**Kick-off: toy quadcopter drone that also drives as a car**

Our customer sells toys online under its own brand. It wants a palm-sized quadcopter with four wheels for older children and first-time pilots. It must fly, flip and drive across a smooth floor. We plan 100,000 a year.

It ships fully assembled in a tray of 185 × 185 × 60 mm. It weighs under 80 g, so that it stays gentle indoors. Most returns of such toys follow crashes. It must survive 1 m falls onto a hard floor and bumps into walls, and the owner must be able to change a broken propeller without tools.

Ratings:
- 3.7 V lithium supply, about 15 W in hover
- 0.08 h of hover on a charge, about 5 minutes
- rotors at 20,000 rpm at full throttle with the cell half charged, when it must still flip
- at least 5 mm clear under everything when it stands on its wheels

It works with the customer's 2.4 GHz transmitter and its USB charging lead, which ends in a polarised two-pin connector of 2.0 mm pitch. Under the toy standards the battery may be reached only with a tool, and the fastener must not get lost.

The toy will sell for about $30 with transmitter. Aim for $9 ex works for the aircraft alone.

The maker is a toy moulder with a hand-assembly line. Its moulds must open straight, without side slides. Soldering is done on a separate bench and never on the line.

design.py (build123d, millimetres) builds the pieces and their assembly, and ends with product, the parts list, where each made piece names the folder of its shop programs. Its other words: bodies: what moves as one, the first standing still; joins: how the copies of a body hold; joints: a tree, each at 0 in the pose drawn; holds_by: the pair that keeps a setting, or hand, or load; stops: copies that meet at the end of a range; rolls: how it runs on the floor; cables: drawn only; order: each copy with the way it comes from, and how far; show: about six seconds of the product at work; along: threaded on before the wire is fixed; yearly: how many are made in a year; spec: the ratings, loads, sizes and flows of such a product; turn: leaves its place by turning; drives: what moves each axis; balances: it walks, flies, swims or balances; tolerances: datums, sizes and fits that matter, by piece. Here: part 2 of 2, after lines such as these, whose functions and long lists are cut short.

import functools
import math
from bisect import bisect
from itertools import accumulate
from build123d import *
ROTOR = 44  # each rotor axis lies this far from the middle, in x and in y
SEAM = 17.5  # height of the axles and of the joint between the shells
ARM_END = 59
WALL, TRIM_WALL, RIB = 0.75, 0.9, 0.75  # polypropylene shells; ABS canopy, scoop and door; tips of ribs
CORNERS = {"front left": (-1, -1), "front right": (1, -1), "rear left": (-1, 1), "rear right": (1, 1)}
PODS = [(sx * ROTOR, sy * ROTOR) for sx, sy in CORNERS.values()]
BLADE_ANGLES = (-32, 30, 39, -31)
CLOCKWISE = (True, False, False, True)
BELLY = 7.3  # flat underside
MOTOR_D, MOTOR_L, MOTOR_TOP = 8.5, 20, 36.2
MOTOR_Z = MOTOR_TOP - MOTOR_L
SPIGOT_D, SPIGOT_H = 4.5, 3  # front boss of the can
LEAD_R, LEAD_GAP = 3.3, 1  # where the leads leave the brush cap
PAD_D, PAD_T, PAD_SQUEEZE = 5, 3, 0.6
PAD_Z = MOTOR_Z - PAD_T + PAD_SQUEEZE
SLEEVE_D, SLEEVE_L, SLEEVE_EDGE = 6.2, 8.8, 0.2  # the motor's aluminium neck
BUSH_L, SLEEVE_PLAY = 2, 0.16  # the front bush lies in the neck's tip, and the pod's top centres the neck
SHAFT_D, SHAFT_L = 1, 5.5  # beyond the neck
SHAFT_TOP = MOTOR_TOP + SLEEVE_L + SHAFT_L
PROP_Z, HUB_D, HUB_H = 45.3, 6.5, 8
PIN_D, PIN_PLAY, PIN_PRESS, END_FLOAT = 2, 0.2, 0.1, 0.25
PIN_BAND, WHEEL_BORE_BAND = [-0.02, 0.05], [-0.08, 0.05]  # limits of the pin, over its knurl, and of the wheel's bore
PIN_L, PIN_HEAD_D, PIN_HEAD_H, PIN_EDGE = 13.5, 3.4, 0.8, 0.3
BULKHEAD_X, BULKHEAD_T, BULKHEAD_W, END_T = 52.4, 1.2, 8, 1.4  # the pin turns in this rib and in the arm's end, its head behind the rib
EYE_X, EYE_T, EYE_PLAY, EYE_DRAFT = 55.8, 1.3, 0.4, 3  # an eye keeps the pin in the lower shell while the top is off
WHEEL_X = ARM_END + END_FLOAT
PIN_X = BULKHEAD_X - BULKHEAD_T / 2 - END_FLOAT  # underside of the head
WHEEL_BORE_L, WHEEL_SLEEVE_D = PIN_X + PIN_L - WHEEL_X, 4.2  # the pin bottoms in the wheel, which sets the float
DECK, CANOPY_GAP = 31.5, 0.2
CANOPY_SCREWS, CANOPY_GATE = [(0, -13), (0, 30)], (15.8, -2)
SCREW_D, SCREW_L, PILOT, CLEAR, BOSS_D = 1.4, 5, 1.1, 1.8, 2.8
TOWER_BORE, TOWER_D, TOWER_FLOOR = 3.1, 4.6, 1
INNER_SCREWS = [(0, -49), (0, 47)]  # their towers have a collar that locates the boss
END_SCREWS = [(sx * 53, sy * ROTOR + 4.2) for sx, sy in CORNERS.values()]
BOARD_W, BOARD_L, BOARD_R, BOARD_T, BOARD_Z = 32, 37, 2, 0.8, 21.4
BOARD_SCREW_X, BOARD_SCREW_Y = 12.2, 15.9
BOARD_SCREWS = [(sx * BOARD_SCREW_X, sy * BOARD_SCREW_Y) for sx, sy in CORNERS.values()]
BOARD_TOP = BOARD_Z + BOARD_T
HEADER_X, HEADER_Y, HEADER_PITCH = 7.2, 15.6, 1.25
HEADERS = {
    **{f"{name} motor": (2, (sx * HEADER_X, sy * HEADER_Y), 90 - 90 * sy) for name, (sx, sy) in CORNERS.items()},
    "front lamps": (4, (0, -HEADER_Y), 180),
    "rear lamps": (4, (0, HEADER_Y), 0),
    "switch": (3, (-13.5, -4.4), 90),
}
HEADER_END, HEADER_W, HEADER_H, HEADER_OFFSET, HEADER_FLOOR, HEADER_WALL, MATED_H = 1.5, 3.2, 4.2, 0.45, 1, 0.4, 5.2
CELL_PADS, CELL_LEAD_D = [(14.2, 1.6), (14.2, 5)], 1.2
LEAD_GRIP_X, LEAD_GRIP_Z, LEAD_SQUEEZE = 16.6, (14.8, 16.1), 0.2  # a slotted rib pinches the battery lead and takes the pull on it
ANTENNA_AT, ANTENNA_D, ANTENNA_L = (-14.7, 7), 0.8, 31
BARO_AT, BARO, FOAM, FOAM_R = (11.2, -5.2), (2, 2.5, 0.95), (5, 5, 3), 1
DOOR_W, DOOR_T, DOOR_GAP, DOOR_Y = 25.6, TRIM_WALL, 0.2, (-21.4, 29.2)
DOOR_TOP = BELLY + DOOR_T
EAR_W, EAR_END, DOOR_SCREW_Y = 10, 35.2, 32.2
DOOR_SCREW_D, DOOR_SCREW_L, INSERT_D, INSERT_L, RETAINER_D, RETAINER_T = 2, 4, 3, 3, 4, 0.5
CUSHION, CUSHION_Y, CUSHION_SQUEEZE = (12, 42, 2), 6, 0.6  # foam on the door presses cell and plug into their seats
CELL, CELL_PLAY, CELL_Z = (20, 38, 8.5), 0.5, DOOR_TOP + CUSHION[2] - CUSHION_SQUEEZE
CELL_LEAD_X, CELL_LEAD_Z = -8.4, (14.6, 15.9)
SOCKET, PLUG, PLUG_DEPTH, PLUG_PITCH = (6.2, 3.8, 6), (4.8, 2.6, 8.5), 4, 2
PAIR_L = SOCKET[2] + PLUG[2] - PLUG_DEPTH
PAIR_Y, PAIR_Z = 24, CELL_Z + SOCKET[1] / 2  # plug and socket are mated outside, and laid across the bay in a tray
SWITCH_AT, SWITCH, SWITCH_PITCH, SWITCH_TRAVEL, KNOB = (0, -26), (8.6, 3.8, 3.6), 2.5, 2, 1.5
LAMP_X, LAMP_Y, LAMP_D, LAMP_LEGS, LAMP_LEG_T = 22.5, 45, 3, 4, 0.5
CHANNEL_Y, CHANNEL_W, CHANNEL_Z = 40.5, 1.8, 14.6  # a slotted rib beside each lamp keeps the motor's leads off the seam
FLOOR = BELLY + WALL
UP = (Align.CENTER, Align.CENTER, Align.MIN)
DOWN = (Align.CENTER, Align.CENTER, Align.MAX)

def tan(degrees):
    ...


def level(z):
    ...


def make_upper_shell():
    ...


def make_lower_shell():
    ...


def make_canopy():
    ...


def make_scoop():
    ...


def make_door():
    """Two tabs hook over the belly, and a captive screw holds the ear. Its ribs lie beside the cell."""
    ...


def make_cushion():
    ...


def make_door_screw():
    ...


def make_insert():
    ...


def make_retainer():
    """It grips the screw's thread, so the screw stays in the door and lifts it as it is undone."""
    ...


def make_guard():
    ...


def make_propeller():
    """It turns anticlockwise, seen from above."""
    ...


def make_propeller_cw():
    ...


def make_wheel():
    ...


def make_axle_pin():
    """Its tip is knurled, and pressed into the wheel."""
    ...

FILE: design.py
# ================================================================ motor and its fittings
def make_sleeve():
    """The motor's neck, pressed on the boss of the can, with the front bush in its tip."""
    with BuildPart() as sleeve:
        Cylinder(SLEEVE_D / 2, SLEEVE_L, align=UP)
        chamfer(sleeve.edges().sort_by(Axis.Z)[-1], SLEEVE_EDGE)
        Cylinder(SPIGOT_D / 2, SLEEVE_L - BUSH_L, align=UP, mode=Mode.SUBTRACT)
        Cylinder(SHAFT_D / 2 + 0.02, SLEEVE_L, align=UP, mode=Mode.SUBTRACT)
    return sleeve.part


def make_motor_can():
    """Can, brush cap, and the magnet on its bearing tube; z = 0 is the back of the brush cap."""
    r, shaft = MOTOR_D / 2, SHAFT_D / 2 + 0.02
    with BuildPart() as can:
        Cylinder(r, MOTOR_L, align=UP)
        fillet(can.edges().sort_by(Axis.Z)[-1], 0.3)
        Cylinder(SPIGOT_D / 2 + 0.01, MOTOR_L + SPIGOT_H, align=UP)
        with BuildSketch(Plane.XZ):
            Polygon((0, 0.6), (0.85, 0.6), (0.85, 2), (r - 0.45, 2), (r - 0.45, MOTOR_L - 0.6), (1.3, MOTOR_L - 0.6), (1.3, MOTOR_L - 1.6), (r - 1.25, MOTOR_L - 1.6),
                    (r - 1.25, 4.2), (shaft, 4.2), (shaft, 5.8), (0.9, 5.8), (0.9, MOTOR_L + SPIGOT_H), (0, MOTOR_L + SPIGOT_H), align=None)
        revolve(axis=Axis.Z, mode=Mode.SUBTRACT)
    return can.part


def make_motor_rotor():
    """Shaft, commutator, carrier disc and the cup winding."""
    r = MOTOR_D / 2
    with BuildPart() as rotor:
        with BuildSketch(Plane.XZ):
            Polygon((0, 0.7), (0.8, 0.7), (0.8, 2.6), (r - 0.6, 2.6), (r - 0.6, MOTOR_L - 1.2), (r - 1.1, MOTOR_L - 1.2), (r - 1.1, 3.8), (1, 3.8), (1, 4.1),
                    (SHAFT_D / 2, 4.1), (SHAFT_D / 2, SHAFT_TOP - MOTOR_Z), (0, SHAFT_TOP - MOTOR_Z), align=None)
        revolve(axis=Axis.Z)
    return rotor.part


def make_pad():
    with BuildPart() as pad:
        Cylinder(PAD_D / 2, PAD_T, align=UP)
    return pad.part


# ================================================================ electrics
def header_frame(name):
    _, at, turn = HEADERS[name]
    return Location((*at, BOARD_TOP), (0, 0, turn))


def header_pins(name, aside=0.0):
    """The places of a socket's pins, from the first."""
    poles = HEADERS[name][0]
    return [tuple((header_frame(name) * Pos(HEADER_PITCH * (k - (poles - 1) / 2), aside)).position)[:2] for k in range(poles)]


def wire_holes():
    """The board's plated holes by name: places and diameter."""
    return {"cell": (CELL_PADS, 1.2), "antenna": ([ANTENNA_AT], 0.7), **{name: (header_pins(name), 0.5) for name in HEADERS}}


def header_length(poles):
    return HEADER_PITCH * (poles - 1) + 2 * HEADER_END


def plug_section(poles, less):
    """The cut corners key it."""
    with BuildSketch() as section:
        with Locations((0, HEADER_OFFSET)):
            Rectangle(header_length(poles) - 2 * HEADER_WALL - less, HEADER_W - 2 * HEADER_WALL - less)
        chamfer(section.vertices().group_by(Axis.Y)[0], 0.6)
    return section.sketch


def make_header(poles):
    with BuildPart() as header:
        with Locations((0, HEADER_OFFSET)):
            Box(header_length(poles), HEADER_W, HEADER_H, align=UP)
        with BuildSketch(level(HEADER_FLOOR)):
            add(plug_section(poles, 0.02))
        extrude(amount=HEADER_H, mode=Mode.SUBTRACT)
        with GridLocations(HEADER_PITCH, 0, poles, 1):
            Box(0.3, 0.3, 2.3, align=DOWN)
    return header.part


def make_lead_plug(poles):
    with BuildPart() as plug:
        with BuildSketch(level(HEADER_FLOOR)):
            add(plug_section(poles, 0))
        extrude(amount=MATED_H - HEADER_FLOOR)
        chamfer(plug.edges().group_by(Axis.Z)[0], 0.2)
        with Locations((0, HEADER_OFFSET, MATED_H)):
            Box(header_length(poles), HEADER_W, 0.6, align=DOWN)  # finger grip
    return plug.part


def make_board():
    with BuildPart() as board:
        with BuildSketch():
            RectangleRounded(BOARD_W, BOARD_L, BOARD_R)
            with Locations(*BOARD_SCREWS):
                Circle(CLEAR / 2, mode=Mode.SUBTRACT)
            for places, d in wire_holes().values():
                with Locations(*places):
                    Circle(d / 2, mode=Mode.SUBTRACT)
        extrude(amount=BOARD_T)
    return board.part


def make_barometer():
    with BuildPart() as chip:
        Box(*BARO, align=UP)
    return chip.part


def make_foam():
    with BuildPart() as foam:
        with BuildSketch():
            RectangleRounded(*FOAM[:2], FOAM_R)
        extrude(amount=FOAM[2])
    return foam.part


def make_antenna():
    rise = 3.5
    with BuildPart() as antenna:
        with BuildLine() as path:
            FilletPolyline((0, 0, 0), (0, 0, rise), (0, ANTENNA_L + 1 - rise, rise), radius=2.5)
        with BuildSketch():
            Circle(ANTENNA_D / 2)
        sweep(path=path.wire())
        Cylinder(0.32, BOARD_T + 0.4, align=DOWN)
    return antenna.part


def make_cell():
    with BuildPart() as cell:
        Box(*CELL, align=UP)
        fillet(cell.edges().filter_by(Axis.Y), 1.5)
    return cell.part


def make_socket():
    """Two pins at 2.0 mm pitch; the cut corners polarise it. z = 0 is its mouth."""
    with BuildPart() as socket:
        Box(*SOCKET, align=UP)
        with BuildSketch() as opening:
            Rectangle(PLUG[0] - 0.02, PLUG[1] - 0.02)
            chamfer(opening.vertices().group_by(Axis.Y)[0], 0.7)
        extrude(amount=PLUG_DEPTH, mode=Mode.SUBTRACT)
    return socket.part


def make_plug():
    with BuildPart() as plug:
        with BuildSketch() as section:
            Rectangle(*PLUG[:2])
            chamfer(section.vertices().group_by(Axis.Y)[0], 0.7)
        extrude(amount=PLUG[2])
        chamfer(plug.edges().group_by(Axis.Z)[-1], 0.3)
        Box(*SOCKET[:2], 1, align=UP)  # finger grip
    return plug.part


def make_switch():
    """z = 0 is the face that the knob comes out of."""
    with BuildPart() as switch:
        Box(*SWITCH, align=UP)
        with Locations((0, 0, 0.4)):
            Box(2 * KNOB + SWITCH_TRAVEL + 0.04, KNOB + 0.9, 1.3, align=UP, mode=Mode.SUBTRACT)
        Box(KNOB + SWITCH_TRAVEL + 0.3, KNOB + 0.1, 1, mode=Mode.SUBTRACT)
        with Locations((0, 0, SWITCH[2])), GridLocations(SWITCH_PITCH, 0, 3, 1):
            Box(0.6, 0.4, 2, align=UP)
    return switch.part


def make_switch_knob():
    with BuildPart() as knob:
        with Locations((0, 0, 0.44)):
            Box(2 * KNOB, KNOB + 0.82, 1.22, align=UP)
            Box(KNOB, KNOB, 2.6, align=DOWN)
    return knob.part


def make_lamp():
    with BuildPart() as lamp:
        Cylinder(LAMP_D / 2, 5.2, align=UP)
        fillet(lamp.edges().sort_by(Axis.Z)[-1], LAMP_D / 2 - 0.05)
        Cylinder(1.9, 1, align=UP)
        with GridLocations(0, 2.5, 1, 2):
            Box(LAMP_LEG_T, LAMP_LEG_T, LAMP_LEGS, align=DOWN)
    return lamp.part


def make_screw():
    with BuildPart() as screw:
        Cylinder(1.35, 1.15, align=UP)
        fillet(screw.edges().sort_by(Axis.Z)[-1], 0.5)
        Cylinder(SCREW_D / 2, SCREW_L, align=DOWN)
        chamfer(screw.edges().sort_by(Axis.Z)[0], 1.1, 0.55, reference=screw.faces().filter_by(GeomType.CYLINDER).sort_by(Axis.Z)[0])
        with Locations((0, 0, 0.5)), PolarLocations(0, 2, 0, 180):
            Box(1.4, 0.35, 1, align=UP, mode=Mode.SUBTRACT)
    return screw.part


if __name__ == "__main__":
    guard, wheel, pin, screw, lamp = make_guard(), make_wheel(), make_axle_pin(), make_screw(), make_lamp()
    can, rotor, sleeve, pad = make_motor_can(), make_motor_rotor(), make_sleeve(), make_pad()
    anticlockwise, clockwise = make_propeller(), make_propeller_cw()
    hubs = [Location((x, y, PROP_Z), (0, 0, angle)) for (x, y), angle in zip(PODS, BLADE_ANGLES)]
    headers, plugs = {n: make_header(n) for n in (2, 3, 4)}, {n: make_lead_plug(n) for n in (2, 3, 4)}
    pair = Location(Plane((-PAIR_L / 2, PAIR_Y, PAIR_Z), x_dir=(0, 1, 0), z_dir=(1, 0, 0)))
    assembly = Compound(children=[
        Location() * make_lower_shell(),  # Lower shell-1
        Location() * make_upper_shell(),  # Upper shell-1
        Location() * make_canopy(),  # Canopy-1
        Location() * make_scoop(),  # Scoop-1
        Location() * make_door(),  # Battery door-1
        *[Rot(0, 0, angle) * guard for angle in (180, 0)],  # Guard
        hubs[0] * clockwise,  # Front propeller CW-1
        hubs[1] * anticlockwise,  # Front propeller CCW-1
        hubs[2] * anticlockwise,  # Rear propeller CCW-1
        hubs[3] * clockwise,  # Rear propeller CW-1
        *[Location((sx * WHEEL_X, sy * ROTOR, SEAM), (0, sx * 90, 0)) * wheel for sx, sy in CORNERS.values()],  # Wheel
        *[Location((sx * PIN_X, sy * ROTOR, SEAM), (0, -sx * 90, 0)) * pin for sx, sy in CORNERS.values()],  # Axle pin
        *[Pos(x, y, MOTOR_Z) * can for x, y in PODS],  # Motor can
        *[Pos(x, y, MOTOR_Z) * rotor for x, y in PODS],  # Motor rotor
        *[Pos(x, y, MOTOR_TOP) * sleeve for x, y in PODS],  # Shaft sleeve
        *[Pos(x, y, PAD_Z) * pad for x, y in PODS],  # Motor pad
        Pos(0, 0, BOARD_Z) * make_board(),  # Control board-1
        Pos(*BARO_AT, BOARD_TOP) * make_barometer(),  # Barometer-1
        Pos(*BARO_AT, BOARD_TOP) * make_foam(),  # Barometer foam-1
        Pos(*ANTENNA_AT, BOARD_TOP) * make_antenna(),  # Antenna-1
        *[header_frame(f"{name} motor") * headers[2] for name in CORNERS],  # Motor socket
        *[header_frame(f"{name} motor") * plugs[2] for name in CORNERS],  # Motor plug
        *[header_frame(f"{end} lamps") * headers[4] for end in ("front", "rear")],  # Lamp socket
        *[header_frame(f"{end} lamps") * plugs[4] for end in ("front", "rear")],  # Lamp plug
        header_frame("switch") * headers[3],  # Switch socket-1
        header_frame("switch") * plugs[3],  # Switch plug-1
        Pos(0, 0, CELL_Z) * make_cell(),  # Battery-1
        pair * Pos(0, 0, PLUG[2] - PLUG_DEPTH) * make_socket(),  # Battery socket-1
        pair * make_plug(),  # Battery plug-1
        Pos(0, CUSHION_Y, DOOR_TOP) * make_cushion(),  # Battery foam-1
        Location((0, DOOR_SCREW_Y, DOOR_TOP + RETAINER_T), (180, 0, 0)) * make_insert(),  # Door insert-1
        Pos(0, DOOR_SCREW_Y, DOOR_TOP) * make_retainer(),  # Retaining washer-1
        Location((0, DOOR_SCREW_Y, BELLY), (180, 0, 0)) * make_door_screw(),  # Door screw-1
        Pos(*SWITCH_AT, FLOOR) * make_switch(),  # Power switch-1
        Pos(SWITCH_AT[0] + SWITCH_TRAVEL / 2, SWITCH_AT[1], FLOOR) * make_switch_knob(),  # Switch knob-1
        *[Location((sx * LAMP_X, -LAMP_Y, SEAM), (0, sx * 90, 0)) * lamp for sx in (-1, 1)],  # Front lamp
        *[Location((sx * LAMP_X, LAMP_Y, SEAM), (0, sx * 90, 0)) * lamp for sx in (-1, 1)],  # Rear lamp
        *[Location((x, y, SEAM - TOWER_FLOOR), (180, 0, 0)) * screw for x, y in INNER_SCREWS + END_SCREWS],  # Shell screw
        *[Pos(x, y, BOARD_TOP) * screw for x, y in BOARD_SCREWS],  # Board screw
        *[Location((x, y, DECK - WALL), (180, 0, 0)) * screw for x, y in CANOPY_SCREWS],  # Canopy screw
    ])


def copies(piece, count=4):
    return [f"{piece}-{k + 1}" for k in range(count)]


def lead(d, colour, *corners):
    """A wire on the frame through straight runs, each corner rounded to 3.2 diameters."""
    points = [Vector(c) for c in corners]
    ways = [(b - a).normalized() for a, b in zip(points, points[1:])]
    through = [(points[0], ways[0])]
    for corner, into, out in zip(points[1:], ways, ways[1:]):
        back = max(3.2 * d * tan(into.get_angle(out) / 2), 1)
        through += [(corner - into * back, into), (corner + out * back, out)]
    through.append((points[-1], ways[-1]))
    return {"d": d, "finish": f"{colour} plastic", "through": [["frame", [round(v, 2) for v in p], [round(v, 3) for v in way]] for p, way in through]}


def harness():
    wires, mouth = [], BOARD_TOP + MATED_H
    loop = mouth + 2.3
    for (name, (sx, sy)), cw in zip(CORNERS.items(), CLOCKWISE):
        flip = lambda *points: [(sx * x, sy * y, z) for x, y, z in points]
        for (px, py), colour in zip(header_pins(f"{name} motor", HEADER_OFFSET), ("red", "blue") if cw else ("white", "black")):
            x, out = abs(px), abs(px) > HEADER_X
            y, run, low = ROTOR + LEAD_GAP * (0.5 - out), CHANNEL_Y + 0.4 - 0.8 * out, CHANNEL_Z + 0.8
            wires.append(lead(0.7, colour, *flip((ROTOR - LEAD_R, y, MOTOR_Z), (ROTOR - LEAD_R, y, MOTOR_Z - 4), (32, run, low), (20, run, low), (x + 3, run, SEAM + 3),
                                                 (x, 33, SEAM + 7), (x, 23, loop)), (px, py, loop), (px, py, mouth)))
        for px, py in header_pins(f"{name.split()[0]} lamps", HEADER_OFFSET):
            if px * sx > 0:
                x, out = abs(px), abs(px) > HEADER_PITCH
                y = LAMP_Y + 1.25 - 2.5 * out
                wires.append(lead(0.5, "yellow" if out else "green", *flip((LAMP_X - LAMP_LEGS, y, SEAM), (LAMP_X - LAMP_LEGS - 3, y, SEAM), (x + 4, y - 3, SEAM + 4),
                                                                            (x, 35, SEAM + 7), (x, 23, loop)), (px, py, loop), (px, py, mouth)))
    for k, colour in enumerate(("red", "black")):
        (x, y), pin, z = CELL_PADS[k], PAIR_Y + PLUG_PITCH * (0.5 - k), LEAD_GRIP_Z[k]
        turn, back = PAIR_L / 2 + 3.9 + 1.3 * k, 36.5 - 1.5 * k
        wires.append(lead(CELL_LEAD_D, colour, (x, y, BOARD_Z), (x, y, z), (LEAD_GRIP_X, BOARD_SCREW_Y - 3, z), (LEAD_GRIP_X, BOARD_SCREW_Y + 4, z), (18.8, back, z),
                          (turn, back, z), (turn, pin, PAIR_Z), (PAIR_L / 2, pin, PAIR_Z)))
        z, far = CELL_LEAD_Z[k], CELL_LEAD_X - 7.8 - 1.3 * k
        wires.append(lead(CELL_LEAD_D, colour, (CELL_LEAD_X, CELL[1] / 2, z), (CELL_LEAD_X, 33, z), (far, 33, z), (far, pin, PAIR_Z + 0.7), (-PAIR_L / 2 - 3, pin, PAIR_Z), (-PAIR_L / 2, pin, PAIR_Z)))
        (x, y), pin, run = header_pins("switch", HEADER_OFFSET)[k], SWITCH_AT[0] + SWITCH_PITCH * k, SWITCH_AT[1] + 3.4 + 0.8 * k  # the middle pin, and the one that the knob stands under
        wires.append(lead(0.5, "orange", (pin, SWITCH_AT[1], FLOOR + SWITCH[2] + 2), (pin, SWITCH_AT[1], SEAM), (pin, run, SEAM), (x + 2 * k, run, SEAM + 3),
                          (x + 2 * k, -17, loop - 0.6), (x + k, y - 4, loop - 0.6 + 0.7 * k), (x, y, loop - 0.6 + 0.7 * k), (x, y, mouth)))
    return wires


def moulded(folder, material, finish, **more):
    return {"folder": folder, "material": material, "finish": finish, **more}


def connector(kind, poles, amps, grams):
    return {"bought": f"keyed {poles}-pin {kind}, 1.25 mm pitch (PicoBlade), {amps} A", "material": "PA6", "finish": WHITE, "grams": grams}


BLACK, WHITE, ORANGE = "#1c1c1e plastic", "white plastic", "#f47a14 plastic"
PROPELLERS = ["Front propeller CW-1", "Front propeller CCW-1", "Rear propeller CCW-1", "Rear propeller CW-1"]
VOLTS, MOTOR_OHMS, MOTOR_AMPS, FREE_RPM = 3.7, 0.55, 3, 48000  # the board limits each motor's current to MOTOR_AMPS
MOTOR = f"brushed coreless DC motor 8520 with bearing neck {SLEEVE_D} x {SLEEVE_L}, {VOLTS} V {MOTOR_AMPS} A, {MOTOR_OHMS} ohm, {FREE_RPM} rpm, {SHAFT_D} mm shaft {SHAFT_L} long"
SLIDE_SWITCH = "slide switch SS12D00, 6 V 0.3 A"
SCREW = {"bought": f"TAPPING {SCREW_D}x{SCREW_L}", "finish": "blackened steel"}
# Full throttle at half charge: 20,000 rpm and 2.7 A a motor; 117 g of thrust after the loss on the arms.
FULL_RPM = 20000
ROTOR_TURNS = [-360 if cw else 360 for cw in CLOCKWISE]
DOOR_HINGE = [0, DOOR_Y[0] - DOOR_GAP, DOOR_TOP]
SOCKETS = ["Motor socket-1", "Motor socket-2", "Motor socket-3", "Motor socket-4", "Lamp socket-1", "Lamp socket-2", "Switch socket-1"]
PLUGS = [socket.replace("socket", "plug") for socket in SOCKETS]


def spin(turns):
    return {f"{name} rotor": turns * way for name, way in zip(CORNERS, ROTOR_TURNS)}


product = {
    "name": "Toy quadcopter drone and flying car",
    "yearly": 100000,
    "pieces": {
        "Lower shell": moulded("lower_shell", "PP", BLACK),
        "Upper shell": moulded("upper_shell", "PP", BLACK),
        "Canopy": moulded("canopy", "ABS", ORANGE),
        "Scoop": moulded("scoop", "ABS", BLACK),
        "Battery door": moulded("door", "ABS", BLACK),
        "Guard": moulded("guard", "PP", BLACK, flexible=True),
        "Front propeller CW": moulded("propeller_cw", "PP", WHITE),
        "Front propeller CCW": moulded("propeller_ccw", "PP", WHITE),
        "Rear propeller CW": moulded("propeller_cw", "PP", BLACK),
        "Rear propeller CCW": moulded("propeller_ccw", "PP", BLACK),
        "Wheel": moulded("wheel", "PP", BLACK),
        "Axle pin": {"folder": "axle_pin", "material": "bolt steel 23MnB4", "finish": "nickel"},
        "Motor pad": {"folder": "motor_pad", "material": "rubber EPDM", "finish": "black rubber"},
        "Barometer foam": {"folder": "barometer_foam", "material": "foam", "finish": "dark grey foam"},  # drawn free; it is pressed down over the barometer
        "Battery foam": {"folder": "battery_foam", "material": "foam", "finish": "dark grey foam"},  # self-adhesive; drawn free
        "Control board": {"folder": "board", "material": "FR4", "finish": "green plastic"},
        "Motor can": {"bought": MOTOR, "material": "steel", "finish": "chrome", "grams": 4.1},
        "Motor rotor": {"bought": MOTOR, "material": "copper", "finish": "copper", "grams": 0.8},  # a copper winding on a steel shaft
        "Shaft sleeve": {"bought": MOTOR, "material": "aluminium 6061-T6", "finish": "aluminium", "grams": 0.45},
        "Motor socket": connector("socket", 2, 2.5, 0.05),
        "Motor plug": connector("plug", 2, 2.5, 0.03),
        "Lamp socket": connector("socket", 4, 1, 0.08),
        "Lamp plug": connector("plug", 4, 1, 0.05),
        "Switch socket": connector("socket", 3, 1, 0.06),
        "Switch plug": connector("plug", 3, 1, 0.04),
        "Barometer": {"bought": "barometric pressure sensor BMP280, 3 V", "material": "steel", "finish": "steel", "grams": 0.01},
        "Antenna": {"bought": "insulated wire antenna 2.4 GHz, 31 mm", "material": "copper", "finish": "grey plastic", "grams": 0.04},
        "Battery": {"bought": "lithium polymer pouch cell 852035, 3.7 V 0.43 Ah 25C (50C in bursts), with protection circuit", "finish": "aluminium", "grams": 11.2},
        "Battery plug": {"bought": "polarised 2-pin battery plug, 2.0 mm pitch, 9 A", "material": "PA6", "finish": WHITE, "grams": 0.2},  # it comes on the cell's leads
        "Battery socket": {"bought": "polarised 2-pin battery socket, 2.0 mm pitch, 9 A", "material": "PA6", "finish": WHITE, "grams": 0.2},
        "Power switch": {"bought": SLIDE_SWITCH, "material": "steel", "finish": "steel", "grams": 0.25},
        "Switch knob": {"bought": SLIDE_SWITCH, "material": "PA6", "finish": BLACK, "grams": 0.03},
        "Front lamp": {"bought": "LED 3 mm white, 3 V 20 mA", "material": "PC", "finish": "clear", "grams": 0.08},
        "Rear lamp": {"bought": "LED 3 mm red, 2 V 20 mA", "material": "PC", "finish": "#d02020 plastic", "grams": 0.08},
        "Shell screw": SCREW,
        "Board screw": SCREW,
        "Canopy screw": SCREW,
        "Door screw": {"bought": f"ISO7045 M{DOOR_SCREW_D}x{DOOR_SCREW_L}", "finish": "blackened steel"},
        "Door insert": {"bought": f"INSERT M{DOOR_SCREW_D}x{INSERT_L}"},
        "Retaining washer": {"bought": f"nylon retaining washer for M{DOOR_SCREW_D}, {RETAINER_D} x {RETAINER_T}", "material": "PA6", "finish": WHITE, "grams": 0.01},
    },
    "bodies": {
        "frame": ["Lower shell-1"],
        **{f"{name} propeller": [rotor, blades] for name, rotor, blades in zip(CORNERS, copies("Motor rotor"), PROPELLERS)},
        **{f"{name} wheel": [wheel, pin] for name, wheel, pin in zip(CORNERS, copies("Wheel"), copies("Axle pin"))},
        "knob": ["Switch knob-1"],
    },
    "joins": [
        *[[blades, rotor, "press"] for blades, rotor in zip(PROPELLERS, copies("Motor rotor"))],
        *[[wheel, pin, "press"] for wheel, pin in zip(copies("Wheel"), copies("Axle pin"))],
        *[[can, "Upper shell-1", "press"] for can in copies("Motor can")],  # the ribs only centre it; the squeezed pad holds it against the pod's top
        *[[guard, "Upper shell-1", how] for guard in copies("Guard", 2) for how in ("press", "snap")],  # each clip has two pegs and a barb
        ["Scoop-1", "Canopy-1", "glue"],
        ["Door insert-1", "Lower shell-1", "press"],
        ["Battery foam-1", "Battery door-1", "glue"],
        *[[socket, "Control board-1", "solder"] for socket in SOCKETS],
        *[[plug, socket, "press"] for plug, socket in zip(PLUGS, SOCKETS)],
        ["Battery plug-1", "Battery socket-1", "press"],  # its spring contacts hold it, and a hand pulls it out
        ["Barometer-1", "Control board-1", "solder"],
        ["Antenna-1", "Control board-1", "solder"],
        ["Barometer foam-1", "Control board-1", "glue"],
    ],
    "joints": [
        *[{"name": f"{name} rotor", "type": "hinge", "on": "frame", "moves": f"{name} propeller", "at": [x, y, MOTOR_TOP], "axis": [0, 0, 1]} for name, (x, y) in zip(CORNERS, PODS)],
        *[{"name": f"{name} wheel", "type": "hinge", "on": "frame", "moves": f"{name} wheel", "at": [sx * (BULKHEAD_X + ARM_END) / 2, sy * ROTOR, SEAM], "axis": [1, 0, 0]}
          for name, (sx, sy) in CORNERS.items()],
        {"name": "power", "type": "slide", "on": "frame", "moves": "knob", "at": [*SWITCH_AT, FLOOR], "axis": [1, 0, 0], "range": [-SWITCH_TRAVEL, 0], "holds_by": ["Power switch-1", "Switch knob-1"]},
    ],
    "stops": [{"joint": "power", "at": at, "between": ["Switch knob-1", "Power switch-1"]} for at in (-SWITCH_TRAVEL, 0)],
    "drives": [{"joint": f"{name} rotor", "by": [can, rotor], "rated": 0.0014, "peak": 0.0022, "speed": FULL_RPM * 6}
               for name, can, rotor in zip(CORNERS, copies("Motor can"), copies("Motor rotor"))],
    "balances": True,
    # The wheels run free: it drives when the rear rotors lift the tail and so tilt the thrust, and steers by their torque.
    "rolls": {"along": [0, -1, 0], "wheels": [[f"{name} wheel", wheel] for name, wheel in zip(CORNERS, copies("Wheel"))]},
    # Supply rails
    #   VBAT, 3.7 V from the cell through its plug and socket on two thin-walled 22 AWG leads (XLPE): 4.2 A in hover, 12 A in a burst at full throttle.
    #     The cell's protection circuit is the fuse. Plug and socket bear 15 A in a burst. The socket hangs on a flying lead
    #     that reaches 25 mm out of the belly, and the plug on 35 mm of the cell's own lead.
    #   VSW, 3.7 V behind the slide switch (two orange leads and a 3-pin plug): 0.06 A for the regulator and the lamps.
    #   +3V0 from the regulator: 0.03 A for controller, inertial sensor, barometer and radio.
    # Each motor hangs between VBAT and its own low-side MOSFET (5 A, 20 A in a pulse) and shunt, on two 26 AWG leads inside its arm and a 2-pin plug.
    #   The controller reads each shunt: it holds the current to 3 A, and stops all motors when one draws a blocked rotor's current for 0.2 s.
    #   The plug carries 1.7 A in hover, and bears 3 A for the seconds that full throttle lasts.
    # Each lamp hangs between VSW, behind its resistor, and the lamp MOSFET, on a yellow and a green lead: 0.006 A. Each pair shares a 4-pin plug.
    # The sensors and the antenna sit on the board. There is no brake, encoder or stop button: with the switch off, or
    # the radio silent, the gates are pulled down and all motors stop.
    "cables": harness(),
    # Motors, lamps and switch come with their leads and plugs. The battery lead is soldered to the board on the bench, before the board is tested.
    "order": [
        {"put": ["Lower shell-1"]},
        {"put": ["Door insert-1"], "from": [0, 0, -1], "travel": 8},
        *[step for (sx, sy), wheel, pin in zip(CORNERS.values(), copies("Wheel"), copies("Axle pin")) for step in (
            {"put": [pin], "path": [[-sx * (PIN_X + PIN_L - EYE_X + 1.5), 0, 0], [0, 0, 15]]},
            {"put": [wheel], "from": [sx, 0, 0], "travel": 10})],  # an anvil backs the pin's head, in the empty motor stand
        {"put": ["Power switch-1", "Switch knob-1"], "from": [0, 0, 1], "travel": 20},
        {"put": copies("Front lamp", 2) + copies("Rear lamp", 2), "from": [0, 0, 1], "travel": 12},
        {"put": copies("Motor pad"), "from": [0, 0, 1], "travel": 12},
        *[{"put": list(motor), "from": [0, 0, 1], "travel": 12} for motor in zip(copies("Motor can"), copies("Motor rotor"), copies("Shaft sleeve"))],
        {"group": "board", "steps": [{"put": ["Control board-1"]}, *[{"put": parts, "from": [0, 0, 1], "travel": 10} for parts in (["Barometer-1"], SOCKETS, ["Antenna-1"], ["Barometer foam-1"])]]},
        {"put": ["@board"], "from": [0, 0, 1], "travel": 35},
        {"put": copies("Board screw"), "from": [0, 0, 1], "travel": 15},
        {"put": PLUGS, "from": [0, 0, 1], "travel": 8},
        {"group": "top", "steps": [
            {"put": ["Upper shell-1"]},
            {"put": ["Canopy-1"], "from": [0, 0, 1], "travel": 10},
            {"put": copies("Canopy screw", 2), "from": [0, 0, -1], "travel": 20},
            {"put": ["Scoop-1"], "from": [0, 0, 1], "travel": 12}]},
        {"put": ["@top"], "from": [0, 0, 1], "travel": 40},
        {"put": copies("Shell screw", 6), "from": [0, 0, -1], "travel": 16},
        {"put": copies("Guard", 2), "from": [0, 0, 1], "travel": 25},
        {"put": PROPELLERS, "from": [0, 0, 1], "travel": 10},
        {"group": "connector", "steps": [{"put": ["Battery socket-1"]}, {"put": ["Battery plug-1"], "from": [-1, 0, 0], "travel": 8}]},
        {"put": ["Battery-1"], "from": [0, 0, -1], "travel": 12},
        {"put": ["@connector"], "from": [0, 0, -1], "travel": 12},
        {"put": ["Retaining washer-1"], "from": [0, 0, -1], "travel": 5},
        {"group": "door", "steps": [{"put": ["Battery door-1"]}, {"put": ["Battery foam-1"], "from": [0, 0, 1], "travel": 8}]},
        {"put": ["@door"], "turn": {"at": DOOR_HINGE, "axis": [1, 0, 0], "angle": -15}, "path": [[0, 2.4, -0.6], [0, 0, -10]]},
        {"put": ["Door screw-1"], "from": [0, 0, -1], "travel": 8},
    ],
    "show": [
        {"move": {"power": -SWITCH_TRAVEL}, "seconds": 0.3},
        {"move": {"power": 0}, "light": True, "seconds": 0.3},
        {"move": spin(2), "seconds": 1},
        {"move": {**spin(10), "roll": 150}, "seconds": 2.2, "steady": True},
        {"move": {**spin(18), "roll": 0}, "seconds": 2.2, "steady": True},
    ],
    "tolerances": {
        "Wheel": {"features": [{"at": [0, 0, WHEEL_BORE_L / 2], "size": WHEEL_BORE_BAND}]},
        "Axle pin": {"features": [{"at": [PIN_D / 2, 0, WHEEL_BORE_L / 2 - PIN_L], "size": PIN_BAND}]},
    },
    "spec": {"grams": 63, "size": [166, 159, 53], "volts": VOLTS, "watts": 15, "run_hours": 0.08, "use": "toy", "rpm": FULL_RPM},
}
